We move heavy parts between workstations on a light floor track with a tight bend, at present with pallet trucks that struggle past the corner.
We want a battery-driven, rail-guided transfer cart that one person can drive while walking beside it.

1. Quantity: 30 a year, built to order. Cost matters in the ordinary way: a middle-priced piece of works equipment.
2. Load: 1,000 kg on a deck of 1 m x 1 m. The smallest load stands on 300 x 300 mm. It is usually set down in the middle, sometimes over a corner.
3. Size: deck no more than 500 mm above the floor. The whole cart stays within 1,250 x 1,250 mm on straight track. A crane sets it on the track empty, at 500 kg or less.
4. Track: 12 kg/m light rail, 70 mm high with a 38 mm head, at 700 mm centres, laid on the floor. The bend has a centreline radius of 1,400 mm and turns 115°.
5. Track quality: one wheel may stand 5 mm higher than the other three. The empty cart must still pull.
6. Speed: at least 15 m/min on the straight, adjustable, driven by pendant or radio.
7. Power: 24 V, to suit our chargers, with 800 W of rated drive power. Three hours of driving at full load on one charge. Battery spaces ventilated to EN 62485-3.
8. Safety: emergency stops on cart, pendant and radio. Brakes close when power fails, yet an empty dead cart can be pushed by hand. It stops at the track's ends, and for an obstacle anywhere across its width, in both directions.
9. Service: batteries and switchgear must be reachable with the cart on its track and a load on the deck.
10. Surroundings: indoors, with dust and metal chips.

**Design reasoning**

## What the load and the rails ask

The parts add up to a cart of about 400 kg, an estimate to be weighed. That is 50 kg over my first budget, which was 350 kg for the cart and 135 kg for the rails. I calculate with 400 kg.

- Full weight: 1,400 kg x 9.81 = 13.7 kN.
- Load right over one wheel: 9.8 kN plus about 1.2 kN of cart = 11 kN.
- Pull, taking 5% for rolling and bend drag: 690 N.

## Main choices

| Question | Chosen | Alternative | Why it loses |
|---|---|---|---|
| Following the bend | Four wheel boxes, each under its own slewing ring | Flanged wheels on fixed axles | With a 650 mm wheelbase they meet the rail at asin(325/1,400) = 13° |
| Support | Four wheels, two of them sprung | Three wheels | A load on the empty corner tips the cart: its own centre lies on the tipping line |
| Drive position | One drive on each rail, diagonally | Both at the front, in line | Each reaches 526 mm from its swivel; two need 1,052 mm, and the swivels are 695 mm apart |
| Reduction | Helical reducer and spur pair | Worm gear of about 40:1 | It tends to lock itself, so a dead cart cannot be pushed |
| Switchgear | Drawer through the rear skirt | Hatch in the deck | The load stands on it |

## A rigid frame in a curved gauge

Sixteen guide rollers steer the boxes, two on each side of the rail head in every box, with 5 mm of play across the head. They stand 122 mm before and behind the swivel.

On the bend the swivels need to be about 724 mm apart across the cart, and the frame holds them at 695 mm. So the two idle boxes float outward. The fixed boxes lie on a diagonal and the frame turns slightly, so the floats differ: about 22 mm on the outer rail and 41 mm on the inner. I allow 43 mm. The largest swivel angle is about 22°, and a pin in an arc slot stops each box at 25°.

The floating plate slides on PTFE. The rail pushes 257 mm below the strips, which bear 95 mm outboard of the swivel. On the outer rail of the bend the wheel's load stands 4 mm outboard too, so the plate would cock at a friction of 91/257 = 0.35; PTFE has about 0.1.

## Keeping the driven wheels pressed down

With four rigid wheels, a raised joint can lift a driven one. The idle axles therefore rise and fall 3 mm on springs. Two springs of 40 N/mm, compressed 8 mm, give 640 N per axle; with axle and wheel about 0.75 kN reaches the rail. Each driven wheel keeps (3.9 - 1.5)/2 = 1.2 kN on the empty cart.

An idle wheel standing 5 mm high moves both idle axles 2.5 mm and takes 2 x 40 x 2.5 = 200 N from each driven wheel. That leaves 1.0 kN.

The price comes with a load right over an idle wheel. That axle meets its stop and the driven wheels keep about 1.5 kN each. Pulling 690 N then asks a friction of 0.23. A 300 x 300 mm load flush in the deck's corner has its middle 25 mm beyond the axle and takes another 9.8 x 25/650 = 0.4 kN from one driven wheel, which makes it 0.27. That is marginal on steel: on dry rail one can count on about 0.2, so the cart will probably slip in the bend. I ask the buyer whether full loads can keep to the middle and the two driven corners; if not, all four wheels need drives, short enough for two to stand in line.

## A drive that swivels with its wheel

Each motor gives 2.5 N m at 1,500 rpm. The 18:1 reducer and the 20/44-tooth pair make 39.6:1.

- Torque at the wheel: 2.5 x 39.6 x 0.9 = 89 N m. Needed: 690/2 x 0.08 = 28 N m.
- Reducer output: 2.5 x 18 x 0.9 = 41 N m, and 81 N m at the motor's peak, against a rating of 100 N m.
- Speed: 1,500/39.6 x π x 0.16 = 19 m/min.

Axle and reducer nose are bored for in one cheek, which fixes the gear centres at 64 mm. The reducer's feet are shimmed, so that they do not pull the nose out of line. The gears run in grease in a closed case.

The axle stands still. On the inner rail of the bend, the rail's middle lies 7 mm off the wheel's, so with 11 kN on the wheel one cheek takes 11 x 77/140 = 6.05 kN. That bends the axle by 6.05 kN x 52 mm = 315 N m, or 205 MPa in 25 mm of C45, which yields at about 305 MPa when normalised. The nearer of the wheel's two bearings takes 11 x (0.5 + 7/36) = 7.6 kN, and on a driven wheel the gear teeth can add about 1 kN. These 8.6 kN are past the static rating of a 6006, about 8 kN, so the wheels run on 6206 bearings, rated at about 11 kN. M6 gear screws on a 68 mm circle would break into their 62 mm seats; six M5 screws and two 5 mm pins on 71 mm leave 2 mm of wheel beside the seat and 3 mm of gear under the teeth. In an emergency stop the brake's 4 N m load the teeth with 4 x 18/0.02 = 3.6 kN, which can bring the nearer bearing to about 14 kN for a moment; a wheel this slow may stand it, to be tested; if it does not, a weaker brake or a larger bearing is needed. The same stop brings the nearer cheek to about 9.1 kN and the axle to 9.1 kN x 52 mm = 473 N m, or 308 MPa. That is past the yield, so the axles must be quenched and tempered, which gives about 430 MPa.

## Body, height and power

From the floor, the box's top plate begins at 251 mm. Plate, ring and swivel plate, less their seats, add 69 mm; pads 19, beams 100 and deck 6 bring the top to 445 mm. With the whole load on the middle of one long beam, and 650 mm between the wheels, it bends by 9.8 kN x 650/4 mm = 1,590 N m, about 75 MPa in 50 x 100 x 3 box section.

Two 12 V, 100 Ah batteries in series stand in side bays. Full load at full speed takes 690 N x 0.32 m/s = 220 W at the wheels, or about 400 W from the batteries with all losses, so 2,400 Wh x 0.7/400 W gives 4.2 hours. Four notches of 26 x 11 mm vent each bay: 11 cm², against about 9 cm² asked at a gassing current of 1 A.

Each motor cable hangs in a free loop between frame and box. All leads from the frame reach the drawer through a blind-mate connector, so none has to flex when it is drawn out.

## Pieces and how they are made

Thirty carts a year do not pay for dies or patterns.

| Family | Material | Process | What it asks of the shape |
|---|---|---|---|
| Deck, skirts, trays, doors | S235 | laser, some folded, welded | flat outlines; tray as an L with a separate wall |
| Beams, pads, sills | S235 | sawn, drilled, welded | pads milled after welding |
| Wheel boxes, swivel plates | S235 | laser; boxes welded; seats milled | stock left for the seats |
| Wheels | 42CrMo4 | turned, hardened, seats ground | plain tread, no flange |
| Axles, roller bushes, float sleeves | C45 | turned; axles also quenched and tempered, slotted and ground | round, simple steps |
| Gears, pinions | 16MnCr5 | hobbed, case-hardened | ground pilot or bore |
| Gear cases | PA12 | powder printed | one piece with its bosses |
| Panel, hoods, box floors | DC01 | laser, some folded | constant thickness |
| Control plate, lid | aluminium 5052 | laser, tapped, welded | flat plate, also the heat sink |
| Wear strips, sled runners | PTFE, acetal | laser, sawn | flat strips |

Rails, slewing rings, rollers, gearmotors, brakes, torque hinges and the electrics, except the relay board, are bought.

## Order of assembly, and service

The body is welded upside down and its eight pads are milled in one plane before trays and skirts go on. Wheel units are finished on the bench, then screwed under the body. Drawer, batteries and doors follow. On the track, the rollers are set in their slots.

Each battery draws out 150 mm on a captive sled, and the drawer 210 mm, with the load in place.

## Check against the brief

| Need | Verdict |
|---|---|
| 1 Volume, price | Processes suit 30 a year; not costed |
| 2 Load | Beams hold by calculation, at 75 of 235 MPa; axles only once quenched and tempered, at 308 of about 430 MPa; deck plate under a 300 x 300 mm load, and the larger wheel bearings with that load over one wheel in the bend, emergency stops included, to be tested. Over an idle wheel the cart must start gently, and slips in the bend by calculation: missed, until the buyer keeps full loads off the idle corners or all four wheels are driven |
| 3 Size, mass | Met: 445 of 500 mm high, 1,092 x 1,087 mm over hoods and switch levers, of 1,250 mm each way. The scanners asked for under 8 may stand out at most 133 mm from each end skirt. About 400 of 500 kg, to be weighed |
| 4 Bend | Met on a true track: 22° of 25°, 41 of 43 mm. Only 2 mm of float and the rollers' play are left for errors of gauge: to be tested on the laid bend. The inner rail is drawn bent through 129° and must be corrected to 115° |
| 5 Raised wheel | Met: 1.0 kN left on each driven wheel, which grips with 2 x 1.0 x 0.2 = 0.4 kN in all; the empty cart asks 3.9 x 5% = 0.2 kN |
| 6 Speed | Speed met: 19 m/min on the straight, against 15 asked, and adjustable at the panel's knob; about 15 in the bend. Driving by pendant or radio: to be tested, once the hand units are chosen |
| 7 Power | 24 V and 2 x 400 W met; vents met if the chargers' gassing current stays at 1 A or less; 4.2 hours to be tested |
| 8 Stops, brakes | Spring-applied brakes and the cart's own stop button: met. The stop circuit takes pendant and radio too, but both hand units are still to be chosen. Limit switches: to be tested, with strikers set on site |
| 8 Pushing | About 200 N plus gear drag, with both brakes released: to be tested |
| 8 Obstacles | Missed: one beam at each end watches a single line, not the full width. A safety laser scanner must replace it, at a higher price; its range must exceed the loaded cart's stop on skidding wheels. That stop, the scanner's mount and its fields in the bend are still to be worked out |
| 9 Service | Met; the controllers' inner screws stay 22 mm under the deck's edge until the drawer's stop screw is taken out |
| 10 Dust | Sealed bearings and closed gear cases; to be tested |

Other trade-offs: an emergency stop can skid the wheels, and the strikers must leave room for that slide, whose length is not yet calculated. Eyebolts would stand 53 mm above the deck, and a load that covers the corners can tip on a forgotten one. So the corners have only M12 threads under the deck, and the cart comes with a four-leg sling that has a swivel eye fixed to each leg, with 20 mm of thread: the eyes screw in without twisting its chains, and leave the deck with it. The front right roller bracket passes its switch leg by only about 5 mm at full float. The body shades the radio aerial toward the front, so the reach there must be tried with the chosen handset.

Open points, not yet in the model that follows:

- Its release waits for the scanners.
- It also waits for the buyer's answer about the idle corners.
- The axles are still specified as plain C45, without heat treatment.
- The inner rail is still bent through 129° instead of 115°.

design.py (build123d, millimetres) builds the pieces and their assembly, and ends with product, the parts list, where each made piece names the folder of its shop programs. Its other words: bodies: what moves as one, the first standing still; joins: how the copies of a body hold; joints: a tree, each at 0 in the pose drawn; stops: copies that meet at the end of a range; couples: gears, screws, belts and cables; followers: pushed along until they touch; springs: their two ends; cables: drawn only; order: each copy with the way it comes from, and how far; show: about six seconds of the product at work; stands: false if it is held, hung or bolted down; mounted: what a wall, door or bench holds; carries: the load of its use; yearly: how many are made in a year; spec: the ratings, loads, sizes and flows of such a product; drives: what moves each axis; tools: tool points with their payload. Part 1 of 4:

FILE: design.py
"""Battery transfer cart for curved light track: 1 t on a 1 m deck, four rail-steered wheel boxes, two of them driven."""

import math

from build123d import *


# Track: 12 kg/m light rail
GAUGE = 700  # rail centres
RAIL_H, RAIL_HEAD, RAIL_FOOT, RAIL_WEB = 70, 38, 70, 7.5
STRAIGHT_L, STRAIGHT_END = 2400, 1440
BEND_R, BEND_Y = 1400, 1640  # centreline radius; where the bend begins
OUTER_ARC, INNER_ARC = 115, 129
JOINT_HOLE, JOINT_HOLE_Z, JOINT_HOLES, INNER_HOLE_ARC = 16, 32, (40, 110), 43

# Body
DECK, DECK_T, DECK_TOP = 1000, 6, 445
SKIRT, SKIRT_T, SKIRT_BOTTOM = 984, 4, 273
DECK_UNDER = DECK_TOP - DECK_T
SKIRT_H = DECK_UNDER - SKIRT_BOTTOM
FACE, INSIDE = SKIRT / 2, SKIRT / 2 - SKIRT_T  # the skirts' outer and inner faces
WHEELBASE = 650
EYE_X, EYE_Y, EYE_HOLE = 423, 437, 13
BEAM_W, BEAM_H, BEAM_WALL, BEAM_R = 50, 100, 3, 6  # box section under the deck
BEAM_X = 275  # middle of the long beams
BEAM_IN, BEAM_OUT = BEAM_X - BEAM_W / 2, BEAM_X + BEAM_W / 2
BEAM_BOTTOM, BEAM_Z = DECK_UNDER - BEAM_H, DECK_UNDER - BEAM_H / 2
OUTRIGGER_L = INSIDE - BEAM_OUT
WAY, WAY_Z, LONG_WAYS, CROSS_PITCH = 25, 408, (-120, 120), 32  # cable holes in the beams
CROSS_WAYS = [k * CROSS_PITCH for k in range(-2, 3)]  # on the cross beams' neutral axis: motor, signals, power, signals, motor
VENT = 6
RIVET_HOLE, RIVET_HEAD, RIVET_L, RIVET_NECK = 9, 11, 11.5, 5  # countersunk M6 rivet nuts in the beams' thin walls
WELD_NUT = (9, 4, 5)  # flats, height, thread
BOSS_D, BOSS_H, BOSS_HOLE = 30, 22, 25  # eyebolt boss
PAD_OUT, PAD_IN, PAD_W, PAD_T = 138, 108, 40, 19
PAD_X, PAD_Y = 88, 112  # their bolts, which a key reaches past the roller brackets
PAD_L = PAD_OUT + PAD_IN
CROSS_Y = WHEELBASE / 2 - PAD_Y
LEG, LEG_T, LEG_Y, LEG_BOTTOM, LEG_TOP = 40, 8, -446, 143, 436  # the switch legs stand clear of the roller bracket's sweep at full float
EDGE_BREAK = 0.4  # the chamfer that is milled on deck, skirts, doors, trays, panel frame, drawer lid and box tops; their edges are drawn square

# Battery bays
BAY_W, BAY_T, BAY_R, BAY_BOTTOM = 320, 3, 3, 155
BAY_FLOOR, BAY_BACK, BAY_BACK_TOP = BAY_BOTTOM + BAY_T, BEAM_OUT + BAY_T, 355
BAY_VENT, BAY_VENTS, BAY_VENT_PITCH = (26, 11), 4, 36  # 11 cm2 right under the deck's edge let the gas out; EN 62485-3 asks 9 a bay for a gassing current of 1 A
FINGER_NOTCH, FINGER_R = (50, 120), 10  # in the tray's floor; it also lets fresh air in
DOOR_TOP, DOOR_GAP = 412, 2
HINGE_L, HINGE_W, HINGE_T, HINGE_KNUCKLE, HINGE_PIN, HINGE_Y = 75, 44, 3, 14, 8, 108
HINGE_Z, HINGE_NM = DOOR_TOP + DOOR_GAP / 2, 2.5
HOLD_Z = 427  # a hole behind each hinge holds the side skirt for chamfering
SILL_W, SILL_H, SILL_L, DOOR_SCREW_Y = 10, 14, 20, 143  # a block in each corner, which the sled passes over
BATTERY_L, BATTERY_W, BATTERY_H, POLE_X, POLE_Y, POLE_H = 306, 171, 208, 45, 120, 8  # group 27 block
RUNNER_L, RUNNER_W, RUNNER_T, RUNNER_Y, RUNNER_SCREWS = 170, 30, 15, 100, 120  # the battery's sled slides on two of them
SLED_L, SLED_W, SLED_T, SLED_BACK, SLED_SIDE, SLED_GRIP = 184, 312, 2, 45, 20, 14  # its sides run 1 clear of the tray's walls
LIP_W, SIDE_L = 260, 150  # its folded edges
SLED_Z, RUNNER_X = BAY_FLOOR + RUNNER_T, BAY_BACK + 2 * BAY_T + RUNNER_L / 2
# A tail under the sled runs in a slot of the tray's back, which holds it down with 115 N when the battery is out; a screw's head stops it there
SLED_STROKE, TAIL_L, TAIL_W, TAIL_T, TAIL_PLAY, TAIL_END, TAIL_HEAD = 150, 300, 40, 8, 0.5, 12, 13
TAIL_X, TAIL_Z = BEAM_OUT - SLED_STROKE - TAIL_HEAD / 2, SLED_Z - TAIL_T
MAT_T, SIDE_PAD, SIDE_PAD_T, SIDE_PAD_Z = 2, (120, 25), 8, 200  # foam strips on sled and door, squeezed by a quarter
BATTERY_X, BATTERY_Z = (BAY_BACK + SLED_T + INSIDE) / 2, SLED_Z + SLED_T + MAT_T
BATTERY_TOP = BATTERY_Z + BATTERY_H
# Each battery has its fuse on the plus pole and a boot on the minus pole; both pass 3 under the hinges
POLE_D, POLE_THREAD, TAB_W, TAB_T, COVER_W, COVER_H, COVER_T = 18, 12, 16, 2, 30, 18, 2
FUSE_FROM, FUSE_TO, BARREL_D, BARREL_FROM, BARREL_TO, BOOT_TO = 13, 70, 8, 14, 30, 42  # from the pole toward the battery's middle
LEAD_H, BARB, BARB_L, BARB_Z = POLE_H + BARREL_D / 2, 0.5, 20, 3
BARBS = [((FUSE_FROM + FUSE_TO) / 2, side * (COVER_W / 2 - COVER_T), BARB_Z) for side in (-1, 1)]
PILOT_HOLE, TAPPING_D, TAPPING_HOLE = 3.3, 4.2, 4.5  # for tapping screws in plastics
CLAMP_W, CLAMP_REACH, CLAMP_H, CLAMP_SCREW_Y, CLAMP_SCREW_Z = 120, 120, 32, 40, 20

# Wheel units. In a unit's own frame the swivel's axis is z, and +x points to the cart's middle.
WHEEL_D, WHEEL_W, WHEEL_RIB, WHEEL_BORE = 160, 60, 20, 55  # flangeless, with a rib between its two bearings
AXLE_Z = RAIL_H + WHEEL_D / 2
BOX_W, BOX_L, BOX_T, BOX_BOTTOM, BOX_TOP, TOP_T = 150, 194, 10, 85, 266, 15
BOX_UNDER = BOX_TOP - TOP_T
BOX_H = BOX_UNDER - BOX_BOTTOM
FLOOR_T, FLOOR_WINDOW, FLOOR_TAP = 2, (70, 108), 10  # shuts the wheel in from below
TOP_OUT, TOP_IN = 90, 128  # the top plate's edges
AXLE_D, AXLE_HEAD, AXLE_TAIL, FIT = 25, 15, 4, 0.02  # the axle stands still; its ends stand out of the cheeks
AXLE_TAPER, LEAD_IN = (1.5, 3), 1  # the axle's tail; the chamfer of each bore that it enters
KEEPER_L, KEEPER_H, KEEPER_T, KEEPER_Z, KEEPER_BOLTS, KEEPER_PLAY = 84, 36, 6, 21, 60, 1  # it lies in a slot of the axle
HUB_ID, HUB_OD, HUB_W, HUB_RIM, WHEEL_SEAT = 30, 62, 16, 40.3, 61.98  # 6206 in an N7 seat
SPACER_D, SPACER_BORE, SPACER_PLAY, SPACER_NOSE = 36, 25.05, 0.4, 22  # a wheel spacer's nose carries its bearing and centres the hub spacer
SPACER_Z = WHEEL_RIB / 2 + HUB_W
SPACER_L = BOX_W / 2 - BOX_T - SPACER_Z - SPACER_PLAY
# The idle axles are sprung, and rise and fall in slots of their cheeks; a load toward an idle corner sets that axle against the top. So the driven wheels always bear:
# 1.2 kN each under the empty cart, still 1 kN where one corner of the track is 6 high, and 6 kN under a full load in the middle
LIFT, LIFT_SLOT = 3, 25.3  # each way; the slot's width
SPRING_X, SPRING_D, SPRING_WIRE, SPRING_COILS, SPRING_FREE, SPRING_L, SPRING_WASHER = 48, 25, 4, 7, 84, 76, (17, 30, 3)  # 40 N/mm, 320 N as fitted
SPRING_Z = BOX_UNDER - SPRING_L
FORK_W, FORK_T, FORK_PLAY, FORK_STEM, FORK_HOLE, FORK_REACH, GROOVE_D = 42, 8, 0.5, 12, 15, 9, 32  # a fork rides on each wheel spacer; its stem enters the box's top
FORK_SHOULDER = SPRING_Z - SPRING_WASHER[2] - AXLE_Z
GROOVE_W, GROOVE_Z = FORK_T + FORK_PLAY, SPACER_Z + SPACER_L - SPRING_X
PINION_KEY, MOTOR_KEY = (6, 6, 28), (5, 5, 12)  # DIN 6885 A
KEY_DEPTHS = {6: (3.5, 2.8), 5: (3, 2.3)}  # in shaft and hub, by the key's width
BRACKET_W, BRACKET_T, BRACKET_TOP, FOOT_L, FOOT_T, GUSSET_T, GUSSET_TIP = 160, 8, 235, 42, 10, 6, 4
FILLET = 4  # the brackets' welds; gussets and nuts leave them room
FOOT_TOP = BOX_BOTTOM + FOOT_T
BRACKET_H = BRACKET_TOP - FOOT_TOP
BOLT_X, BOLT_ZS, BOLT_PLAY = 55, (153, 203), 6
ROLLER_BORE, ROLLER_D, ROLLER_H, ROLLER_RACE, ROLLER_SIDE = 20, 47, 25, 29, 37  # yoke track roller NATR20-PP, with its side washers
ROLLER_BOTTOM, ROLLER_Y, ROLLER_GAP, FOOT_SLOT = 54, 122, 2.5, (22, 54)
ROLLER_X = RAIL_HEAD / 2 + ROLLER_GAP + ROLLER_D / 2
PIVOTS = GAUGE - 2 * ROLLER_GAP  # on the straight the outer rollers bear on the rails
BUSH_D, BUSH_BORE, BUSH_T = 36, 10.5, BOX_BOTTOM - ROLLER_BOTTOM - ROLLER_H
BUSH_H = BUSH_T + ROLLER_H - 0.5
STUD_THREAD, STUD_L, STUD_WASHER = 10, 70, (10.5, 30, 2.5)  # class 8.8, tightened to 48 N m
SLOT_WASHER, LOCK_WASHER, STUD_NUT = (10.5, 25, 4), (10.2, 18.1, 2.2), (16, 8.4)  # the nut seats 49.7 from the head, and the thread begins at 44

# Swivels: four-point slewing rings on seats that are milled after welding, with a pilot for each race
RING_OD, RING_ID, RING_TRACK, RING_H, RACE_H, RING_BALL = 180, 76, 128, 42, 36, 12
OUTER_PCD, INNER_PCD, RING_SCREWS, RING_SINK = 160, 98, 8, 8
SEAT_D, SEAT_DEPTH, PILOT_PLAY, DRAIN, DRAIN_PITCH = 132, 1.5, 0.1, 8.5, 44
SWIVEL, PIN_D, PIN_L, PIN_X, PIN_PLAY = 25, 20, 65, 108, 1.5  # swing each way; the welded stop pin
RING_Z = BOX_TOP - SEAT_DEPTH
PLATE_Z = RING_Z + RING_H - SEAT_DEPTH
PAD_Z = BEAM_BOTTOM - PAD_T
# In a bend a rigid frame needs more than the gauge between its pivots, so the idle boxes float outward: 41 on the inner rail, 22 on the outer
FLOAT, STRIP_T, SLEEVE_D, SLEEVE_FLANGE, SLEEVE_HEAD, SLEEVE_PLAY = (-3, 43), 3, 18, 34, 6, 0.8
SLEEVE_LIFT = 1.5
# The rail pushes 257 below the strips, which bear 95 outboard of the swivel throughout: the plate cocks at a friction of 0.35, and PTFE has 0.1
FIXED_EDGES, FLOAT_EDGES, PLATE_Y, PLATE_HOLE = (-105, 134), (FLOAT[1] - PAD_OUT, 152), 134, 122
FIXTURE_HOLE, FIXTURE_PITCH = 6.6, (140, 150)  # they hold a swivel plate for milling
FIXED_T = PAD_Z - PLATE_Z
FLOAT_T = FIXED_T - STRIP_T

# Drives: 18:1 in-line reducer and a 2.2:1 spur pair inside the box, so 1500 rpm gives 19 m/min
MODULE, PINION_TEETH, GEAR_TEETH, BACKLASH, FACE_W = 2, 20, 44, 0.2, 23
GEAR_HUB, GEAR_HUB_L, GEAR_BORE, GEAR_PILOT, GEAR_PILOT_L, GEAR_PCD = 82, 7, 40, 61.95, 3.5, 71  # screwed and pinned to the wheel's side
GEAR_W = GEAR_HUB_L + FACE_W
GEAR_TAP, DOWEL_D, GEAR_DOWEL_L, GEAR_DOWEL_IN = 14, 5, 40, 12
PINION_L, PINION_HUB, PINION_SINK, SHAFT_D, SHAFT_L = 46, 34, 27, 20, 36
END_WASHER, END_WASHER_T = 25, 4
REDUCER_RATIO, MOTOR_RPM, MOTOR_NM, EFFICIENCY = 18, 1500, 2.5, 0.9
RATIO = REDUCER_RATIO * GEAR_TEETH / PINION_TEETH
REDUCER_X, REDUCER_H, FEET_SEAT = 83, 80, 2  # the output shaft's shoulder; feet to axis; depth of their milled seat
SHIM_W, SHIM_T, FEET_HOLE, FEET_WASHER = 24, 1, 10, (8.4, 16, 1.6)
REDUCER_Z = BOX_UNDER + FEET_SEAT - SHIM_T - REDUCER_H
CENTRES = MODULE * (PINION_TEETH + GEAR_TEETH) / 2
MESH_TILT = math.degrees(math.asin((REDUCER_Z - AXLE_Z) / CENTRES))
REDUCER_Y = CENTRES * math.cos(math.radians(MESH_TILT))
NOSE_D, NOSE_L, NOSE_FIT = 48, 9, 0.03  # the reducer's nose is piloted in the cheek, which so takes the teeth's force 22 from the mesh
CASE_FROM, CASE_TO, CASE_W, CASE_BELOW, CASE_SEAM = 94, 192, 100, 64, 164  # measured from the shoulder
CASE_RIBS, CASE_RIB_H = ((112, 4), (134, 4), (154, 10)), 2  # start and width of each
FEET_XS, FEET_Y, FEET_T = (111, 175), 57, 12
FLANGE_D, FLANGE_T, FLANGE_PCD, SPIGOT_D, FLANGE_X = 160, 10, 130, 110, 262  # IEC 71 B5
MOTOR_D, MOTOR_L, MOTOR_SHAFT, TIE_ROD_R, TIE_ROD_TURN = 102, 145, 14, 56, -22.5
BRAKE_D, BRAKE_L, BRAKE_PCD = 87, 36.3, 72
RELEASE_Z, RELEASE_L, RELEASE_SWING = 26, 80, 12  # the brake's hand release; its knob passes under the skirt when the box swings to its stop
SHELF_X, SHELF_KNEES, SHELF_SIDE, SHELF_NEAR = 280, (135, 176), 72, -32  # the driven box's top plate
SHELF_SEAT, SHELF_SEAT_R = (162, -12), 20  # the corner of the feet's seat
SHELF_CLIP_HOLE, SHELF_CLIP_TURN, SHELF_RUN = (170, 105), 75, 70  # the motor cable's clip faces its loop; the cable runs straight on behind it
STRUT_L, STRUT_H, STRUT_T, STRUT_TIP, STRUT_Y = 195, 70, 8, 8, -24  # the gusset under the shelf
# The spur pair runs in 40 g of grease in a case of its own, between a felt ring and the cheek
GUARD_GAP, GUARD_WALL, GUARD_FLOOR, GUARD_PLAY, FELT_D, FELT_T, FELT_GRIP = 2, 2, 5, 1, 90, 3, 0.5
GUARD_H = (BOX_W - WHEEL_W) / 2 - BOX_T - GUARD_PLAY
GUARD_SCREW_R, GUARD_SCREW_TURNS, GUARD_BOSS, NIPPLE_AT = 57, (75, 180, 285), 10, (36, -25)  # from the axle

# Front: panel, charging socket, sensor, limit switches
PANEL_X, PANEL_Z, PANEL_W, PANEL_H, PANEL_T, PANEL_CORNER, PANEL_SCREWS = -50, 365, 370, 105, 2, 12, (350, 86)
RECESS_W, RECESS_H, RECESS_D, PAN_T = 332, 64, 34, 1.5
DEVICE_PITCH, DEVICE_HOLE, GAUGE_HOLE, ISOLATOR_HOLE, ISOLATOR_SCREWS = 53, 22.3, 52, 26.5, 40
DEVICE_XS = [(k - 2.5) * DEVICE_PITCH for k in range(6)]
SOCKET_X, SOCKET_Z, SOCKET_WINDOW = 202, 370, (32, 64)
PLUG_W, PLUG_H, PLUG_L, PLUG_PROUD, PLUG_Z, PLUG_SCREW_Y, PLUG_SCREWS = 20, 46, 63, 8, 376, 28, 21  # two-pole housing with pilot contacts
LUG_L, LUG_H, LUG_T = 45, 90, 5
HOOD_X, HOOD_Z, HOOD_W, HOOD_H, HOOD_D, HOOD_T, HOOD_FLANGE, HOOD_SCREW, HOOD_SCREW_ZS = -360, 304, 62, 52, 54, 2, 15, 8.5, (10, 40)
SENSOR_W, SENSOR_L, SENSOR_H, SENSOR_X, SENSOR_Z, SENSOR_OFF = 18, 40, 44, -3, 24, 8  # from the hood's lower middle
SENSOR_HOLES, SENSOR_WAY = ((18, 14), (38, -14)), 12  # from the skirt and the sensor's middle
STAY_T, STAY_L, STAY_FOOT, STAY_SCREW, STAY_SCREWS = 2, 46, 21, 13.5, 24
SWITCH_X, SWITCH_Z, SWITCH_W, SWITCH_D, SWITCH_H, SWITCH_SCREWS, LEVER_DROP = 516, 190, 28, 25, 58, (20, 40), 40
LEAD_Y, LEAD_Z = -460, 298  # where a limit switch's lead enters the skirt

# Control drawer: the switchgear stands on an aluminium plate in a shut cell between the long beams, and draws out through the rear skirt
CELL_FRONT, CELL_FLOOR_T, CELL_LAP = CROSS_Y + BEAM_W / 2, 2, 12
LINTEL_W, LINTEL_H = 25, 15  # carries the deck over the opening
OPENING = (2 * BEAM_IN, BEAM_H - LINTEL_H)
OPENING_Z = BEAM_BOTTOM + OPENING[1] / 2
LID, LID_T, LID_SCREW_X, GASKET_T, GASKET_GAP = (544, 109), 4, 262, 3, 2  # the lid stops on the guides, with its foam squeezed by a third
LID_Y, HANDLE_SCREWS, AERIAL_X = FACE + GASKET_GAP, 96, 190
CONTROL_FRONT, CONTROL_T, GUIDE_W, GUIDE_T, GUIDE_PLAY = 250, 6, 20, 5, 0.5
CONTROL_Z, CONTROL_L = BEAM_BOTTOM + CONTROL_T, LID_Y - CONTROL_FRONT
DRAWER_STROKE, DRAWER_STOP_Y, DRAWER_SLOT, DRAWER_SCREW = 210, 476, 7, 5  # a screw from below stops it with 34 still in the guides
# All leads reach the drawer through a docking connector at its back, so that none of them moves, and the drawer is dead once it is 12 out
DOCK_BODY, DOCK_POCKET, DOCK_FLANGE, DOCK_SCREWS, DOCK_T = (168, 40, 26), (160, 32, 8), (204, 40), 184, 4  # the socket on the cross beam
DOCK_NOSE, DOCK_PLAY, DOCK_MATED, DOCK_GAP, DOCK_TAIL, DOCK_FLOAT = (120, 28), 0.3, 12, 6, 12, 2  # the plug
DOCK_PLUG_FLANGE, DOCK_PLUG_SCREWS, UPRIGHT_W, UPRIGHT_H = (136, 62), (100, 48), 148, 76
UPRIGHT_Y = CELL_FRONT + DOCK_BODY[2] + DOCK_GAP + DOCK_T
CONTROLLER_XYS, CONTROLLER_FEET = ((-152, 298), (152, 298)), (140, 60)
CONTACTOR_XY, CONTACTOR_FEET = (125, 460), 62
CONTROL_FUSE_XYS, CONTROL_FUSE_FEET = ((-160, 468), (-80, 468)), 56  # of the control rail and of the precharge lead; both stand at the drawer's mouth
BUS_XY, BUS_FEET = (20, 468), 84
RECEIVER_XY, RECEIVER_FEET = (135, 392), (160, 50)
BOARD_XY, BOARD_SIZE, BOARD_T, BOARD_HOLES, HEADER_H, STANDOFF_H, STANDOFF_STUD = (-70, 392), (200, 100), 1.6, (94, 88), 10, 10, 5
PLUGS = {  # latching headers on the board, no two alike: x, y, family, poles
    "supply": (-86, -33, "large", 2), "front release": (-66, -33, "flat", 7), "front controller": (-41, -33, "small", 8), "contactor": (-17, -33, "small", 12),
    "precharge": (2, -33, "small", 2), "rear controller": (19, -33, "small", 10), "rear release": (47, -33, "flat", 8), "receiver": (78, -33, "large", 10),
    "front sensor": (-89, 33, "small", 4), "forward limit": (-71, 33, "flat", 4), "selector": (-50, 33, "large", 6), "stop": (-32, 33, "large", 4), "speed": (-16, 33, "flat", 3),
    "pendant": (4, 33, "large", 8), "gauge": (22, 33, "flat", 2), "charge pilot": (42, 33, "flat", 6), "reverse limit": (67, 33, "flat", 5), "rear sensor": (88, 33, "small", 6)}
CLIP_Y, CLIP_SCREW = 466, 14  # cable clips under the long beams' ends
LOOP_Y, LOOP_Z = 60, 360  # the clips from which the motors' cables hang free
# Over the whole swivel each loop bends on four diameters or more and touches nothing
LOOP = (((-234, -35, 258), (3, 2, -8)), ((-172, -64, 200), (2, -3, 0)))  # place and heading of the front loop's flank and belly
BEAM_GROMMET, SKIRT_GROMMET = (WAY, 19, BEAM_WALL, 2, 2), (SENSOR_WAY, 5.5, SKIRT_T, 1, 3)  # hole, bore, wall, lip, its thickness
SEALS = {"Battery": (7, 1, 0), "Motor": (10, 1, 0), "Power": (7, 3, 11), "Signal": (5, 5, 14)}  # grommets that close round their cables: diameter, number, circle

UP, DOWN = (Align.CENTER, Align.CENTER, Align.MIN), (Align.CENTER, Align.CENTER, Align.MAX)
CORNER = (Align.MIN, Align.MIN)
FROM_BASE = (Align.CENTER, Align.MIN)


def grid(width, height, x=0.0, y=0.0):
    """The four corners of a hole pattern."""
    return [(x + a * width / 2, y + b * height / 2) for a in (-1, 1) for b in (-1, 1)]


def two_feet(pitch, x=0.0, y=0.0):
    return [(x - pitch / 2, y), (x + pitch / 2, y)]


def circle_of(pcd, count, start):
    return [(pcd / 2 * math.cos(math.radians(start + 360 * k / count)), pcd / 2 * math.sin(math.radians(start + 360 * k / count))) for k in range(count)]


def ring_holes(pcd):
    return circle_of(pcd, RING_SCREWS, 180 / RING_SCREWS)


# Hole patterns, in the coordinates of the piece that is tapped for them
EYE_HOLES, DOOR_HOLES, HOLD_HOLES = grid(2 * EYE_X, 2 * EYE_Y), two_feet(2 * DOOR_SCREW_Y, 0, BAY_T + SILL_H / 2), two_feet(2 * HINGE_Y, 0, HOLD_Z - SKIRT_BOTTOM)
PANEL_HOLES = grid(*PANEL_SCREWS, PANEL_X, PANEL_Z - SKIRT_BOTTOM)
HOOD_HOLES = [(side * (HOOD_W / 2 + HOOD_SCREW), z) for side in (-1, 1) for z in HOOD_SCREW_ZS]
STAY_X = SENSOR_X + SENSOR_W / 2
STAY_HOLES = [(STAY_X + STAY_SCREW, SENSOR_Z + side * STAY_SCREWS / 2) for side in (-1, 1)]
SENSOR_TAPS = [(HOOD_X + x, HOOD_Z - SKIRT_BOTTOM + z) for x, z in HOOD_HOLES + STAY_HOLES]
KEEPER_HOLES = [(side * KEEPER_BOLTS / 2, AXLE_Z + KEEPER_Z - BOX_BOTTOM) for side in (-1, 1)]
SPRUNG_KEEPER_HOLES, FORK_HOLES = [(y, z + LIFT) for y, z in KEEPER_HOLES], two_feet(2 * SPRING_X)
AXLE_HOLE, NOSE_HOLE = (0, AXLE_Z - BOX_BOTTOM), (REDUCER_Y, REDUCER_Z - BOX_BOTTOM)
GUARD_SCREWS = [circle_of(2 * GUARD_SCREW_R, 1, turn)[0] for turn in GUARD_SCREW_TURNS]
*GUARD_HOLES, NIPPLE_HOLE = [(y, AXLE_HOLE[1] + z) for y, z in (*GUARD_SCREWS, NIPPLE_AT)]
GEAR_DOWELS = circle_of(GEAR_PCD, 2, 0)
GEAR_SCREWS = [at for k, at in enumerate(circle_of(GEAR_PCD, 8, 0)) if k % 4]
END_HOLES = [(side * BOLT_X, z - BOX_BOTTOM) for side in (-1, 1) for z in BOLT_ZS]
PAD_HOLES, DRAIN_HOLES, FIXTURE_HOLES = grid(2 * PAD_X, 2 * PAD_Y), two_feet(DRAIN_PITCH), grid(*FIXTURE_PITCH)
FEET_HOLES = [(x, side * FEET_Y) for x in FEET_XS for side in (-1, 1)]
SHELF_HOLES = [(REDUCER_X + x, REDUCER_Y + y) for x, y in FEET_HOLES]
LUG_HOLES = [(PLUG_SCREW_Y, PLUG_Z - SOCKET_Z + side * PLUG_SCREWS / 2) for side in (-1, 1)]
LEG_HOLES = grid(*SWITCH_SCREWS, SWITCH_X - FACE, SWITCH_Z - LEG_BOTTOM)
LID_HOLES, HANDLE_HOLES, RUNNER_HOLES = two_feet(2 * LID_SCREW_X), two_feet(HANDLE_SCREWS), two_feet(RUNNER_SCREWS)
LID_TAPS = [(x, OPENING_Z - SKIRT_BOTTOM) for x, _ in LID_HOLES]
TRAY_HOLES = grid(RUNNER_SCREWS, 2 * RUNNER_Y, RUNNER_X - BEAM_OUT)
FLOOR_HOLES = [(0, side * (BOX_L - BOX_T) / 2) for side in (-1, 1)]
POLE_XYS = [(POLE_X, -POLE_Y), (POLE_X, POLE_Y)]  # plus, minus
PART_HOLES = [*(p for at in CONTROLLER_XYS for p in grid(*CONTROLLER_FEET, *at)), *grid(*RECEIVER_FEET, *RECEIVER_XY),
              *two_feet(CONTACTOR_FEET, *CONTACTOR_XY), *(p for at in CONTROL_FUSE_XYS for p in two_feet(CONTROL_FUSE_FEET, *at)), *two_feet(BUS_FEET, *BUS_XY)]
DOCK_HOLES, UPRIGHT_HOLES = two_feet(DOCK_SCREWS), grid(*DOCK_PLUG_SCREWS, 0, BEAM_Z - CONTROL_Z)
BOARD_POINTS = [(k * BOARD_HOLES[0], side * BOARD_HOLES[1] / 2) for k in (-1, 0, 1) for side in (-1, 1)]
STANDOFF_HOLES = [(BOARD_XY[0] + x, BOARD_XY[1] + y) for x, y in BOARD_POINTS]


# ---------------------------------------------------------------- Shared features

def holes(points, d):
    """Round holes in the sketch that is being drawn."""
    with Locations(*points):
        Circle(d / 2, mode=Mode.SUBTRACT)


def half_section(points):
    """The face that a round piece is revolved from: (radius, z) corners."""
    with BuildSketch(Plane.XZ) as section:
        Polygon(*points, align=None)
    return section.sketch


def folded(points, t, r, plane):
    """The section of a folded sheet, from the corners of its middle line."""
    with BuildSketch(plane) as section:
        with BuildLine():
            FilletPolyline(*points, radius=r + t / 2)
        trace(line_width=t)
    return section.sketch


def box_section(plane):
    with BuildSketch(plane) as section:
        RectangleRounded(BEAM_W, BEAM_H, BEAM_R)
        RectangleRounded(BEAM_W - 2 * BEAM_WALL, BEAM_H - 2 * BEAM_WALL, BEAM_R - BEAM_WALL, mode=Mode.SUBTRACT)
    return section.sketch


def hub_keyway(bore, key):
    with BuildSketch() as keyway:
        Rectangle(bore / 2 + KEY_DEPTHS[key[0]][1], key[0], align=(Align.MIN, Align.CENTER))
    return keyway.sketch


def key_seat(d, key, z):
    """The floor of a shaft's keyway, on its +x side."""
    with BuildSketch(Plane.YZ.offset(d / 2 - KEY_DEPTHS[key[0]][0])) as seat:
        with Locations((0, z)):
            SlotOverall(key[2], key[0], rotation=90)
    return seat.sketch


def spur_teeth(teeth):
    """Involute teeth of 20 degrees, one of them on +x."""
    pitch, pressure = MODULE * teeth / 2, math.radians(20)
    base, tip, root = pitch * math.cos(pressure), pitch + MODULE, pitch - 1.25 * MODULE
    involute = lambda a: math.tan(a) - a
    half = lambda r: (math.pi * MODULE / 2 - BACKLASH) / (2 * pitch) + involute(pressure) - involute(math.acos(min(base / r, 1)))
    polar = lambda r, a: (r * math.cos(a), r * math.sin(a))
    start = max(base, root)
    radii = [start + (tip - start) * (k / 4) ** 1.5 for k in range(5)]
    with BuildSketch() as wheel:
        with BuildLine():
            for k in range(teeth):
                a, after = 2 * math.pi * k / teeth, 2 * math.pi * (k + 1) / teeth
                for side in (-1, 1):
                    if base > root:
                        Line(polar(root, a + side * half(root)), polar(start, a + side * half(start)))
                    Spline(*[polar(r, a + side * half(r)) for r in radii])
                ThreePointArc(polar(tip, a - half(tip)), polar(tip, a), polar(tip, a + half(tip)))
                ThreePointArc(polar(root, a + half(root)), polar(root, (a + after) / 2), polar(root, after - half(root)))
        make_face()
    return wheel.sketch


# ---------------------------------------------------------------- Body

def make_deck():
    with BuildPart() as deck:
        with BuildSketch():
            RectangleRounded(DECK, DECK, 2)
            holes(EYE_HOLES, EYE_HOLE)
        extrude(amount=DECK_T)
    return deck.part


def end_skirt():
    with BuildSketch() as skirt:
        Rectangle(SKIRT, SKIRT_H, align=FROM_BASE)
        holes(SENSOR_TAPS, 4)
        holes([(HOOD_X + SENSOR_X, HOOD_Z - SKIRT_BOTTOM + SENSOR_Z)], SENSOR_WAY)
    return skirt.sketch


def make_rear_skirt():
    with BuildPart() as skirt:
        with BuildSketch():
            add(end_skirt())
            with Locations((0, OPENING_Z - SKIRT_BOTTOM)):
                Rectangle(*OPENING, mode=Mode.SUBTRACT)
            holes(LID_TAPS, 6)
        extrude(amount=SKIRT_T)
    return skirt.part


def make_front_skirt():
    with BuildPart() as skirt:
        extrude(end_skirt(), amount=SKIRT_T)
        with BuildSketch():
            with Locations((PANEL_X, PANEL_Z - SKIRT_BOTTOM)):
                RectangleRounded(RECESS_W + 10, RECESS_H + 10, 3)
            with Locations((SOCKET_X, SOCKET_Z - SKIRT_BOTTOM)):
                RectangleRounded(*SOCKET_WINDOW, 2)
            with Locations(*PANEL_HOLES):
                Circle(2)
        extrude(amount=SKIRT_T, mode=Mode.SUBTRACT)
    return skirt.part


def make_side_skirt():
    with BuildPart() as skirt:
        with BuildSketch():
            Rectangle(2 * INSIDE, SKIRT_H, align=FROM_BASE)
            RectangleRounded(BAY_W + 2 * DOOR_GAP, 2 * (DOOR_TOP + DOOR_GAP - SKIRT_BOTTOM), DOOR_GAP, mode=Mode.SUBTRACT)
            holes([(-LEAD_Y, LEAD_Z - SKIRT_BOTTOM)], SENSOR_WAY)
            holes(HOLD_HOLES, FIXTURE_HOLE)
            with Locations((0, SKIRT_H)), GridLocations(BAY_VENT_PITCH, 1, BAY_VENTS, 1):
                RectangleRounded(BAY_VENT[0], 2 * BAY_VENT[1], 2, mode=Mode.SUBTRACT)
        extrude(amount=SKIRT_T)
    return skirt.part


def make_long_beam():
    """Along x; its -y wall faces the battery"""
    with BuildPart() as beam:
        extrude(box_section(Plane.YZ), amount=INSIDE, both=True)
        with Locations(*[(x, 0, WAY_Z - BEAM_Z) for x in LONG_WAYS]):
            Cylinder(WAY / 2, BEAM_W, rotation=(90, 0, 0), mode=Mode.SUBTRACT)
        with Locations(*[Location((side * CLAMP_SCREW_Y, -BEAM_W / 2, BATTERY_TOP + CLAMP_SCREW_Z - BEAM_Z), (90, 0, 0)) for side in (-1, 1)],  # battery clamp
                       Location((LOOP_Y - CLIP_SCREW, BEAM_W / 2, LOOP_Z - BEAM_Z), (-90, 0, 0))):  # the motor cable's clip
            CounterSinkHole(RIVET_HOLE / 2, RIVET_HEAD / 2, 2 * BEAM_WALL, counter_sink_angle=90)
        for side in (-1, 1):
            with Locations((side * (CLIP_Y + CLIP_SCREW), 0, -BEAM_H / 2)):
                Cylinder(3, 4 * BEAM_WALL, mode=Mode.SUBTRACT)  # cable clip
    return beam.part


def make_cross_beam():
    with BuildPart() as beam:
        extrude(box_section(Plane.YZ), amount=BEAM_IN, both=True)
        with Locations(*[(x, 0) for x in CROSS_WAYS]):
            Cylinder(WAY / 2, BEAM_W, rotation=(90, 0, 0), mode=Mode.SUBTRACT)
        with Locations(*[Location((x, -BEAM_W / 2, 0), (90, 0, 0)) for x, _ in DOCK_HOLES]):  # the docking socket's, used in the rear beam
            CounterSinkHole(RIVET_HOLE / 2, RIVET_HEAD / 2, 2 * BEAM_WALL, counter_sink_angle=90)
    return beam.part


def make_outrigger():
    with BuildPart() as beam:
        extrude(box_section(Plane.YZ), amount=OUTRIGGER_L)
        with Locations((OUTRIGGER_L / 4, 0, 0)):
            Cylinder(VENT / 2, BEAM_W, rotation=(90, 0, 0), mode=Mode.SUBTRACT)
    return beam.part


def make_corner_outrigger():
    with BuildPart() as beam:
        add(make_outrigger())
        with Locations((EYE_X - BEAM_OUT, 0, BEAM_H / 2)):
            Cylinder(BOSS_HOLE / 2, 4 * BEAM_WALL, mode=Mode.SUBTRACT)
    return beam.part


def make_eyebolt_boss():
    """Its shoulder bears under the beam's top wall; its M12 thread takes a swivel eye of the crane's sling"""
    r, spigot, step = BOSS_D / 2, BOSS_HOLE / 2 - 0.15, BOSS_H - BEAM_WALL
    with BuildPart() as boss:
        revolve(half_section([(6, 0), (r, 0), (r, step), (spigot, step), (spigot, BOSS_H - 1), (spigot - 1, BOSS_H), (6, BOSS_H)]))
    return boss.part


def make_swivel_pad():
    with BuildPart() as pad:
        with BuildSketch():
            with Locations((PAD_IN - PAD_L / 2, 0)):
                Rectangle(PAD_L, PAD_W)
            holes(two_feet(2 * PAD_X), 12)
        extrude(amount=PAD_T)
    return pad.part


def make_battery_tray():
    """Floor and one wall, since the brake cannot fold so deep a U"""
    y, top = (BAY_W - BAY_T) / 2, DECK_UNDER - BAY_BOTTOM
    with BuildPart() as tray:
        extrude(folded([(-BAY_W / 2, BAY_T / 2), (y, BAY_T / 2), (y, top)], BAY_T, BAY_R, Plane.YZ), amount=OUTRIGGER_L, dir=(1, 0, 0))
        with BuildSketch():
            with Locations((OUTRIGGER_L, 0)):
                RectangleRounded(2 * FINGER_NOTCH[0], FINGER_NOTCH[1], FINGER_R)
            with Locations(*TRAY_HOLES):
                Circle(TAPPING_HOLE / 2)
        extrude(amount=BAY_T, mode=Mode.SUBTRACT)
    return tray.part


def make_tray_wall():
    with BuildPart() as side:
        with BuildSketch():
            Rectangle(OUTRIGGER_L, DECK_UNDER - BAY_FLOOR, align=CORNER)
        extrude(amount=BAY_T)
    return side.part


def make_tray_back():
    with BuildPart() as back:
        with BuildSketch() as outline:
            Rectangle(BAY_W - 2 * BAY_T, BAY_BACK_TOP - BAY_FLOOR, align=FROM_BASE)
            chamfer(outline.vertices().group_by(Axis.Y)[0], 8)  # the corners drain and vent the bay
            with Locations((0, TAIL_Z + TAIL_T / 2 - BAY_FLOOR)):
                Rectangle(TAIL_W + 2 * TAIL_PLAY, TAIL_T + 2 * TAIL_PLAY, mode=Mode.SUBTRACT)
        extrude(amount=BAY_T)
    return back.part


def make_door_sill():
    with BuildPart() as sill:
        with BuildSketch():
            Rectangle(SILL_L, SILL_H)
            holes([(0, 0)], 6)
        extrude(amount=SILL_W)
    return sill.part


def make_bay_door():
    with BuildPart() as door:
        with BuildSketch():
            RectangleRounded(BAY_W, DOOR_TOP - BAY_BOTTOM, 2, align=FROM_BASE)
            holes(DOOR_HOLES, 7)
        extrude(amount=SKIRT_T)
    return door.part


def make_sled_runner():
    with BuildPart() as runner:
        with BuildSketch():
            Rectangle(RUNNER_L, RUNNER_W)
            holes(RUNNER_HOLES, PILOT_HOLE)
        extrude(amount=RUNNER_T)
    return runner.part


def make_battery_sled():
    """Three lips hold the battery; fingers pull behind the fourth, through the notch in the tray"""
    back, front, side, z = SLED_T / 2, SLED_L - SLED_T / 2, (SLED_W - SLED_T) / 2, SLED_T / 2
    with BuildPart() as sled:
        extrude(folded([(back, SLED_BACK), (back, z), (front, z), (front, -SLED_GRIP)], SLED_T, SLED_T, Plane.XZ), amount=LIP_W / 2, both=True)
        extrude(folded([(-side, SLED_SIDE), (-side, z), (side, z), (side, SLED_SIDE)], SLED_T, SLED_T, Plane.YZ.offset(SLED_L / 2)), amount=SIDE_L / 2, both=True)
    return sled.part


def make_sled_tail():
    """Its stop screw is at the origin"""
    with BuildPart() as tail:
        with BuildSketch():
            with Locations((TAIL_L / 2 - TAIL_END, 0)):
                Rectangle(TAIL_L, TAIL_W)
            holes([(0, 0)], 8)
        extrude(amount=TAIL_T)
    return tail.part


def make_battery_mat():
    with BuildPart() as mat:
        with BuildSketch():
            RectangleRounded(BATTERY_W - 4, LIP_W - 4, 5)
        extrude(amount=MAT_T)
    return mat.part


def make_battery_pad():
    with BuildPart() as pad:
        with BuildSketch():
            RectangleRounded(*SIDE_PAD, 5)
        extrude(amount=SIDE_PAD_T)
    return pad.part


def make_battery_clamp():
    with BuildPart() as clamp:
        extrude(folded([(BAY_T / 2, CLAMP_H), (BAY_T / 2, BAY_T / 2), (CLAMP_REACH, BAY_T / 2)], BAY_T, BAY_R, Plane.XZ), amount=CLAMP_W / 2, both=True)
        with BuildSketch(Plane.YZ):
            with Locations(*[(side * CLAMP_SCREW_Y, CLAMP_SCREW_Z) for side in (-1, 1)]):
                SlotCenterToCenter(6, 6.6, rotation=90)
        extrude(amount=BAY_T, mode=Mode.SUBTRACT)
    return clamp.part


def make_switch_leg():
    with BuildPart() as leg:
        with BuildSketch():
            Rectangle(LEG, LEG_TOP - LEG_BOTTOM, align=CORNER)
            holes(LEG_HOLES, 4)
        extrude(amount=LEG_T)
    return leg.part


def make_socket_lug():
    with BuildPart() as lug:
        with BuildSketch() as outline:
            Rectangle(LUG_L, LUG_H, align=(Align.MIN, Align.CENTER))
            chamfer(outline.vertices().group_by(Axis.X)[-1], 12)
            holes(LUG_HOLES, 5)
        extrude(amount=LUG_T)
    return lug.part


def make_panel_frame():
    with BuildPart() as frame:
        with BuildSketch():
            RectangleRounded(PANEL_W, PANEL_H, PANEL_CORNER)
            RectangleRounded(RECESS_W, RECESS_H, 1, mode=Mode.SUBTRACT)
            holes(grid(*PANEL_SCREWS), 4.5)
        extrude(amount=PANEL_T)
    return frame.part


def pan_holes():
    """(x, y, diameter) of the holes for the panel's six devices."""
    sizes = (ISOLATOR_HOLE, DEVICE_HOLE, DEVICE_HOLE, DEVICE_HOLE, DEVICE_HOLE, GAUGE_HOLE)
    return [(x, 0, d) for x, d in zip(DEVICE_XS, sizes)] + [(DEVICE_XS[0], side * ISOLATOR_SCREWS / 2, 4.5) for side in (-1, 1)]


def make_panel_pan():
    rim = RECESS_D + PAN_T
    with BuildPart() as pan:
        for plane, across, along in ((Plane.YZ, RECESS_H, RECESS_W), (Plane.XZ, RECESS_W, RECESS_H)):
            wall = (across + PAN_T) / 2
            extrude(folded([(-wall, rim), (-wall, PAN_T / 2), (wall, PAN_T / 2), (wall, rim)], PAN_T, PAN_T, plane), amount=along / 2 - PAN_T, both=True)
        for x, y, d in pan_holes():
            with Locations((x, y)):
                Cylinder(d / 2, PAN_T, align=UP, mode=Mode.SUBTRACT)
    return pan.part


def make_sensor_hood():
    """Its roof lies on z = 0, the skirt on y = 0, and its cheeks rise along z."""
    wall, bend = (HOOD_W - HOOD_T) / 2, 2 * HOOD_T
    with BuildPart() as hood:
        extrude(folded([(-wall, HOOD_H), (-wall, HOOD_T / 2), (wall, HOOD_T / 2), (wall, HOOD_H)], HOOD_T, HOOD_T, Plane.XZ.offset(bend)), amount=HOOD_D - bend, dir=(0, -1, 0))
        Box(HOOD_W - 2 * bend - 2, bend, HOOD_T, align=(Align.CENTER, Align.MAX, Align.MIN))
        for side in (-1, 1):
            flange = [(side * wall, -2 * bend), (side * wall, -HOOD_T / 2), (side * (HOOD_W / 2 + HOOD_FLANGE), -HOOD_T / 2)]
            extrude(folded(flange, HOOD_T, HOOD_T, Plane.XY.offset(bend + 1)), amount=HOOD_H - bend - 1, dir=(0, 0, 1))
        with Locations(*[(x, 0, HOOD_H - z) for x, z in HOOD_HOLES]):
            Cylinder(2.25, 2 * HOOD_T, rotation=(90, 0, 0), mode=Mode.SUBTRACT)
    return hood.part


def make_sensor_stay():
    """Its foot lies on z = 0 along x; the sensor lies on x = 0."""
    with BuildPart() as stay:
        extrude(folded([(STAY_T / 2, STAY_L), (STAY_T / 2, STAY_T / 2), (STAY_FOOT, STAY_T / 2)], STAY_T, STAY_T, Plane.XZ), amount=SENSOR_H / 2, both=True)
        with Locations(*[(STAY_SCREW, side * STAY_SCREWS / 2) for side in (-1, 1)]):
            Cylinder(2.25, STAY_T, align=UP, mode=Mode.SUBTRACT)
        with Locations(*[(0, y, z) for z, y in SENSOR_HOLES]):
            Cylinder(2.25, 2 * STAY_T, rotation=(0, 90, 0), mode=Mode.SUBTRACT)
    return stay.part


# ---------------------------------------------------------------- Control drawer

def make_cell_floor():
    """It laps under the beams, and is notched round the swivel pads"""
    front = CELL_FRONT - CELL_LAP
    with BuildPart() as floor:
        with BuildSketch():
            with Locations((0, front)):
                Rectangle(2 * (BEAM_IN + CELL_LAP), INSIDE - front, align=FROM_BASE)
            with Locations(*grid(PIVOTS, 2 * PAD_Y, 0, WHEELBASE / 2)):
                Rectangle(2 * PAD_IN + 1, PAD_W + 1, mode=Mode.SUBTRACT)
            holes([(0, DRAWER_STOP_Y)], 6)
        extrude(amount=CELL_FLOOR_T)
    return floor.part


def make_lintel():
    with BuildPart() as bar:
        Box(OPENING[0], LINTEL_W, LINTEL_H, align=UP)
    return bar.part


def make_drawer_guide():
    with BuildPart() as bar:  # it holds the plate's edge down
        Box(CONTROL_L, GUIDE_W, GUIDE_T, align=UP)
    return bar.part


def make_control_plate():
    """The drawer's floor, and the controllers' heat sink"""
    with BuildPart() as plate:
        with BuildSketch() as outline:
            with Locations((0, CONTROL_FRONT)):
                Rectangle(OPENING[0] - 4 * GUIDE_PLAY, CONTROL_L, align=FROM_BASE)
            chamfer(outline.vertices().group_by(Axis.Y)[0], 6)
            holes(PART_HOLES, 4)
            holes(STANDOFF_HOLES, 3)
            with Locations((0, DRAWER_STOP_Y - DRAWER_STROKE - DRAWER_SCREW / 2)):
                RectangleRounded(DRAWER_SLOT, DRAWER_STROKE + DRAWER_SLOT, 1, align=FROM_BASE, mode=Mode.SUBTRACT)  # its front end is the stop
        extrude(amount=CONTROL_T)
    return plate.part


def make_dock_upright():
    """It stands on the control plate and carries the docking plug"""
    with BuildPart() as upright:
        with BuildSketch() as outline:
            Rectangle(UPRIGHT_W, UPRIGHT_H, align=FROM_BASE)
            chamfer(outline.vertices().group_by(Axis.Y)[-1], 4)
            with Locations((0, BEAM_Z - CONTROL_Z)):
                RectangleRounded(*[size + 2 * DOCK_FLOAT for size in DOCK_NOSE], 4, mode=Mode.SUBTRACT)
            holes(UPRIGHT_HOLES, 5)
        extrude(amount=CONTROL_T)
    return upright.part


def make_drawer_lid():
    with BuildPart() as lid:
        with BuildSketch():
            RectangleRounded(*LID, 6)
            holes(LID_HOLES, 7)
            holes(HANDLE_HOLES, 5.5)
            holes([(-AERIAL_X, 0)], 10.5)
        extrude(amount=LID_T)
    return lid.part


def make_lid_gasket():
    with BuildPart() as gasket:
        with BuildSketch():
            RectangleRounded(*LID, 6)
            RectangleRounded(OPENING[0] + 2, OPENING[1] + 2, 1, mode=Mode.SUBTRACT)
            holes(LID_HOLES, 7)
        extrude(amount=GASKET_T)
    return gasket.part


def make_relay_board():
    with BuildPart() as board:
        with BuildSketch():
            Rectangle(*BOARD_SIZE)
            holes(BOARD_POINTS, 3.2)
        extrude(amount=BOARD_T)
    return board.part

# ---------------------------------------------------------------- Wheel boxes

def make_plain_cheek():
    """The ends of its slot are the sprung axle's stops."""
    with BuildPart() as cheek:
        with BuildSketch():
            Rectangle(BOX_L, BOX_H, align=FROM_BASE)
            with Locations(AXLE_HOLE):
                SlotOverall(AXLE_D - FIT + 2 * LIFT, LIFT_SLOT, rotation=90, mode=Mode.SUBTRACT)
        extrude(amount=BOX_T)
    return cheek.part


def make_idle_keeper_cheek():
    with BuildPart() as cheek:
        add(make_plain_cheek())
        with Locations(*SPRUNG_KEEPER_HOLES):
            Cylinder(4, BOX_T, align=UP, mode=Mode.SUBTRACT)  # M8
    return cheek.part


def bored_cheek():
    with BuildPart() as cheek:
        with BuildSketch():
            Rectangle(BOX_L, BOX_H, align=FROM_BASE)
        extrude(amount=BOX_T)
        with Locations((*AXLE_HOLE, BOX_T)):
            CounterSinkHole(AXLE_D / 2, AXLE_D / 2 + LEAD_IN, counter_sink_angle=90)
    return cheek.part


def make_keeper_cheek():
    with BuildPart() as cheek:
        add(bored_cheek())
        with Locations(*KEEPER_HOLES):
            Cylinder(4, BOX_T, align=UP, mode=Mode.SUBTRACT)  # M8
    return cheek.part


def make_drive_cheek():
    """It is bored for axle and reducer in one set-up, and is the gear case's lid"""
    with BuildPart() as cheek:
        add(bored_cheek())
        with Locations((*NOSE_HOLE, BOX_T)):
            CounterSinkHole(NOSE_D / 2, NOSE_D / 2 + LEAD_IN, counter_sink_angle=90)
        with Locations(*GUARD_HOLES):
            Cylinder(TAPPING_HOLE / 2, BOX_T, align=UP, mode=Mode.SUBTRACT)
        with Locations(NIPPLE_HOLE):
            Cylinder(3, BOX_T, align=UP, mode=Mode.SUBTRACT)  # M6
    return cheek.part


def make_axle_keeper():
    with BuildPart() as keeper:
        with BuildSketch():
            RectangleRounded(KEEPER_L, KEEPER_H, 3)
            holes([(-KEEPER_BOLTS / 2, 0), (KEEPER_BOLTS / 2, 0)], 9)
        extrude(amount=KEEPER_T)
    return keeper.part


def make_box_end():
    with BuildPart() as end:
        with BuildSketch():
            Rectangle(BOX_W - 2 * BOX_T, BOX_H, align=FROM_BASE)
            holes(END_HOLES, 10)
        extrude(amount=BOX_T)
        with Locations(Location((0, 0, BOX_T / 2), (-90, 0, 0))):
            Cylinder(2, FLOOR_TAP, align=UP, mode=Mode.SUBTRACT)  # M4 for the floor
            Cylinder(1.65, FLOOR_TAP + 2, align=UP, mode=Mode.SUBTRACT)
    return end.part


def make_box_floor():
    with BuildPart() as floor:
        with BuildSketch():
            RectangleRounded(BOX_W, BOX_L, 2)
            RectangleRounded(*FLOOR_WINDOW, 3, mode=Mode.SUBTRACT)
            holes(FLOOR_HOLES, 4.5)
        extrude(amount=FLOOR_T)
    return floor.part


def box_top(*inboard):
    """With the inner race's seat and pilot"""
    y = BOX_L / 2
    with BuildPart() as top:
        with BuildSketch():
            Polygon((-TOP_OUT, -y), *inboard, (-TOP_OUT, y), align=None)
            holes(ring_holes(INNER_PCD), 8)
            holes([(PIN_X, 0)], PIN_D + 0.4)
            holes(DRAIN_HOLES, DRAIN)  # they drain the ring's bore, and hold the box for milling
        extrude(amount=TOP_T)
        with BuildSketch(Plane.XY.offset(TOP_T)):
            Circle(SEAT_D / 2)
            holes([(0, 0)], RING_ID - PILOT_PLAY)
        extrude(amount=-SEAT_DEPTH, mode=Mode.SUBTRACT)
    return top.part


def make_idle_box_top():
    with BuildPart() as top:
        add(box_top((TOP_OUT, -BOX_L / 2), (TOP_IN, -20), (TOP_IN, 20), (TOP_OUT, BOX_L / 2)))
        with Locations(*FORK_HOLES):
            Cylinder(FORK_HOLE / 2, TOP_T, align=UP, mode=Mode.SUBTRACT)
    return top.part


def make_drive_box_top():
    """It runs on as a shelf, under which the reducer hangs"""
    y, far = BOX_L / 2, REDUCER_Y + SHELF_SIDE
    with BuildPart() as top:
        add(box_top((SHELF_KNEES[0], -y), (SHELF_X, SHELF_NEAR), (SHELF_X, far), (SHELF_KNEES[1], far), (SHELF_KNEES[0], y)))
        with BuildSketch(), Locations(SHELF_SEAT):
            RectangleRounded(SHELF_X, SHELF_X, SHELF_SEAT_R, align=CORNER)
        extrude(amount=FEET_SEAT, mode=Mode.SUBTRACT)
        for places, d in ((SHELF_HOLES, FEET_HOLE), ([SHELF_CLIP_HOLE], 5)):
            with Locations(*places):
                Cylinder(d / 2, TOP_T, align=UP, mode=Mode.SUBTRACT)
    return top.part


def make_foot_shim():
    """A pack of leaves from 0.05 to 1 thick, drawn as one"""
    pitch = FEET_XS[1] - FEET_XS[0]
    with BuildPart() as shim:
        with BuildSketch():
            RectangleRounded(pitch + SHIM_W, SHIM_W, 2)
            holes(two_feet(pitch), FEET_HOLE)
        extrude(amount=SHIM_T)
    return shim.part


def make_shelf_gusset():
    with BuildPart() as gusset:
        with BuildSketch():
            Polygon((0, -STRUT_H), (STRUT_TIP, -STRUT_H), (STRUT_L, -STRUT_TIP), (STRUT_L, 0), (STRUT_TIP, 0), (0, -STRUT_TIP), align=None)
        extrude(amount=STRUT_T)
    return gusset.part


def make_stop_pin():
    with BuildPart() as pin:
        Cylinder(PIN_D / 2, PIN_L, align=UP)
        chamfer(pin.edges().group_by(Axis.Z)[-1], 1)
    return pin.part


def swivel_plate(edges, t):
    """With the outer race's seat and pilot underneath"""
    arc = SWIVEL - math.degrees(PIN_PLAY / PIN_X)
    with BuildPart() as plate:
        with BuildSketch() as outline:
            with Locations((sum(edges) / 2, 0)):
                Rectangle(edges[1] - edges[0], 2 * PLATE_Y)
            chamfer(outline.vertices(), 5)
            holes([(0, 0)], PLATE_HOLE)
            holes(ring_holes(OUTER_PCD), 8)
            holes(FIXTURE_HOLES, FIXTURE_HOLE)
            SlotArc(CenterArc((0, 0), PIN_X, -arc, 2 * arc), PIN_D + 2 * PIN_PLAY, mode=Mode.SUBTRACT)  # its ends are the swivel's stops
        extrude(amount=t)
        Cylinder((RING_OD + PILOT_PLAY) / 2, SEAT_DEPTH, align=UP, mode=Mode.SUBTRACT)
    return plate.part


def make_fixed_swivel_plate():
    with BuildPart() as plate:
        add(swivel_plate(FIXED_EDGES, FIXED_T))
        with Locations(*PAD_HOLES):
            Cylinder(13.5 / 2, FIXED_T, align=UP, mode=Mode.SUBTRACT)
    return plate.part


def make_floating_swivel_plate():
    """The outboard slots are open; the ends of the inboard ones are the float's stops"""
    with BuildPart() as plate:
        add(swivel_plate(FLOAT_EDGES, FLOAT_T))
        with BuildSketch():
            for x, y in PAD_HOLES:
                start, end = x + FLOAT[0] + SLEEVE_PLAY / 2 if x > 0 else -PAD_OUT, x + FLOAT[1] - SLEEVE_PLAY / 2
                with Locations(((start + end) / 2, y)):
                    SlotCenterToCenter(end - start, SLEEVE_D + SLEEVE_PLAY)
        extrude(amount=FLOAT_T, mode=Mode.SUBTRACT)
    return plate.part


def make_wear_strip():
    with BuildPart() as strip:
        with BuildSketch():
            with Locations((PAD_IN - PAD_L / 2, 0)):
                RectangleRounded(PAD_L, PAD_W, 4)
            holes(two_feet(2 * PAD_X), SLEEVE_D + SLEEVE_PLAY)
        extrude(amount=STRIP_T)
    return strip.part


def make_float_sleeve():
    """Screwed tight to the pad; its flange keeps the plate on when the cart is lifted"""
    r, flange, top = SLEEVE_D / 2, SLEEVE_FLANGE / 2, SLEEVE_HEAD + FIXED_T + SLEEVE_LIFT
    with BuildPart() as sleeve:
        revolve(half_section([(6.25, 0), (flange, 0), (flange, SLEEVE_HEAD - 0.5), (flange - 0.5, SLEEVE_HEAD), (r, SLEEVE_HEAD), (r, top - 0.5), (r - 0.5, top), (6.25, top)]))
    return sleeve.part


def make_bracket_plate():
    with BuildPart() as plate:
        with BuildSketch():
            Rectangle(BRACKET_W, BRACKET_H, align=FROM_BASE)
            with Locations(*[(side * BOLT_X, sum(BOLT_ZS) / 2 - FOOT_TOP) for side in (-1, 1)]):
                SlotCenterToCenter(BOLT_ZS[1] - BOLT_ZS[0] + 2 * BOLT_PLAY, 11, rotation=90, mode=Mode.SUBTRACT)  # sets the rollers' height
        extrude(amount=BRACKET_T)
    return plate.part


def make_bracket_foot():
    with BuildPart() as foot:
        with BuildSketch():
            Rectangle(BRACKET_W, FOOT_L, align=FROM_BASE)
            with Locations(*[(side * sum(FOOT_SLOT) / 2, ROLLER_Y - BOX_L / 2) for side in (-1, 1)]):
                SlotCenterToCenter(FOOT_SLOT[1] - FOOT_SLOT[0], STUD_THREAD + 1, mode=Mode.SUBTRACT)  # sets the rollers' clearance
        extrude(amount=FOOT_T)
    return foot.part


def make_bracket_gusset():
    with BuildPart() as gusset:
        with BuildSketch():
            Polygon((0, 0), (FOOT_L - BRACKET_T - FILLET, 0), (GUSSET_TIP, BRACKET_H), (0, BRACKET_H), align=None)
        extrude(amount=GUSSET_T)
    return gusset.part


def make_roller_bush():
    """Its broad face, on z = 0, bridges the slot; its nose carries the roller."""
    r, nose, bore = BUSH_D / 2, ROLLER_BORE / 2 - FIT, BUSH_BORE / 2
    with BuildPart() as bush:
        revolve(half_section([(bore, 0), (r, 0), (r, BUSH_T - 0.5), (r - 0.5, BUSH_T), (nose, BUSH_T), (nose, BUSH_H - 0.5), (nose - 0.5, BUSH_H), (bore, BUSH_H)]))
    return bush.part


def make_idle_wheel():
    r, seat, bore, side, rib = WHEEL_D / 2, WHEEL_SEAT / 2, WHEEL_BORE / 2, WHEEL_W / 2, WHEEL_RIB / 2
    half = [(bore, rib), (seat, rib), (seat, side - 0.5), (seat + 0.5, side), (r - 2, side), (r, side - 2)]
    with BuildPart() as wheel:
        revolve(half_section(half + [(x, -z) for x, z in half[::-1]]))
    return wheel.part


def make_drive_wheel():
    with BuildPart() as wheel:
        add(make_idle_wheel())
        with Locations(*[(x, y, WHEEL_W / 2) for x, y in GEAR_SCREWS]):
            Cylinder(2.5, GEAR_TAP, align=DOWN, mode=Mode.SUBTRACT)  # M5
            Cylinder(2.1, GEAR_TAP + 3, align=DOWN, mode=Mode.SUBTRACT)
        with Locations(*[(x, y, WHEEL_W / 2) for x, y in GEAR_DOWELS]):
            Cylinder(DOWEL_D / 2, GEAR_DOWEL_IN + 2, align=DOWN, mode=Mode.SUBTRACT)
    return wheel.part


AXLE_ENDS = (-BOX_W / 2 - AXLE_HEAD, BOX_W / 2 + AXLE_TAIL)
SLOT_Z, SLOT_W, SLOT_FLOOR = -(BOX_W + KEEPER_T) / 2, KEEPER_T + KEEPER_PLAY, KEEPER_Z - KEEPER_H / 2 - KEEPER_PLAY


def make_axle():
    r, (head, tail) = (AXLE_D - FIT) / 2, AXLE_ENDS
    with BuildPart() as axle:
        revolve(half_section([(0, head + 3.5), (2, head), (r - 1, head), (r, head + 1), (r, tail - AXLE_TAPER[1]), (r - AXLE_TAPER[0], tail), (2, tail), (0, tail - 3.5)]))
        with Locations((SLOT_FLOOR, 0, SLOT_Z)):
            Box(r, AXLE_D, SLOT_W, align=(Align.MIN, Align.CENTER, Align.CENTER), mode=Mode.SUBTRACT)  # for the keeper
    return axle.part
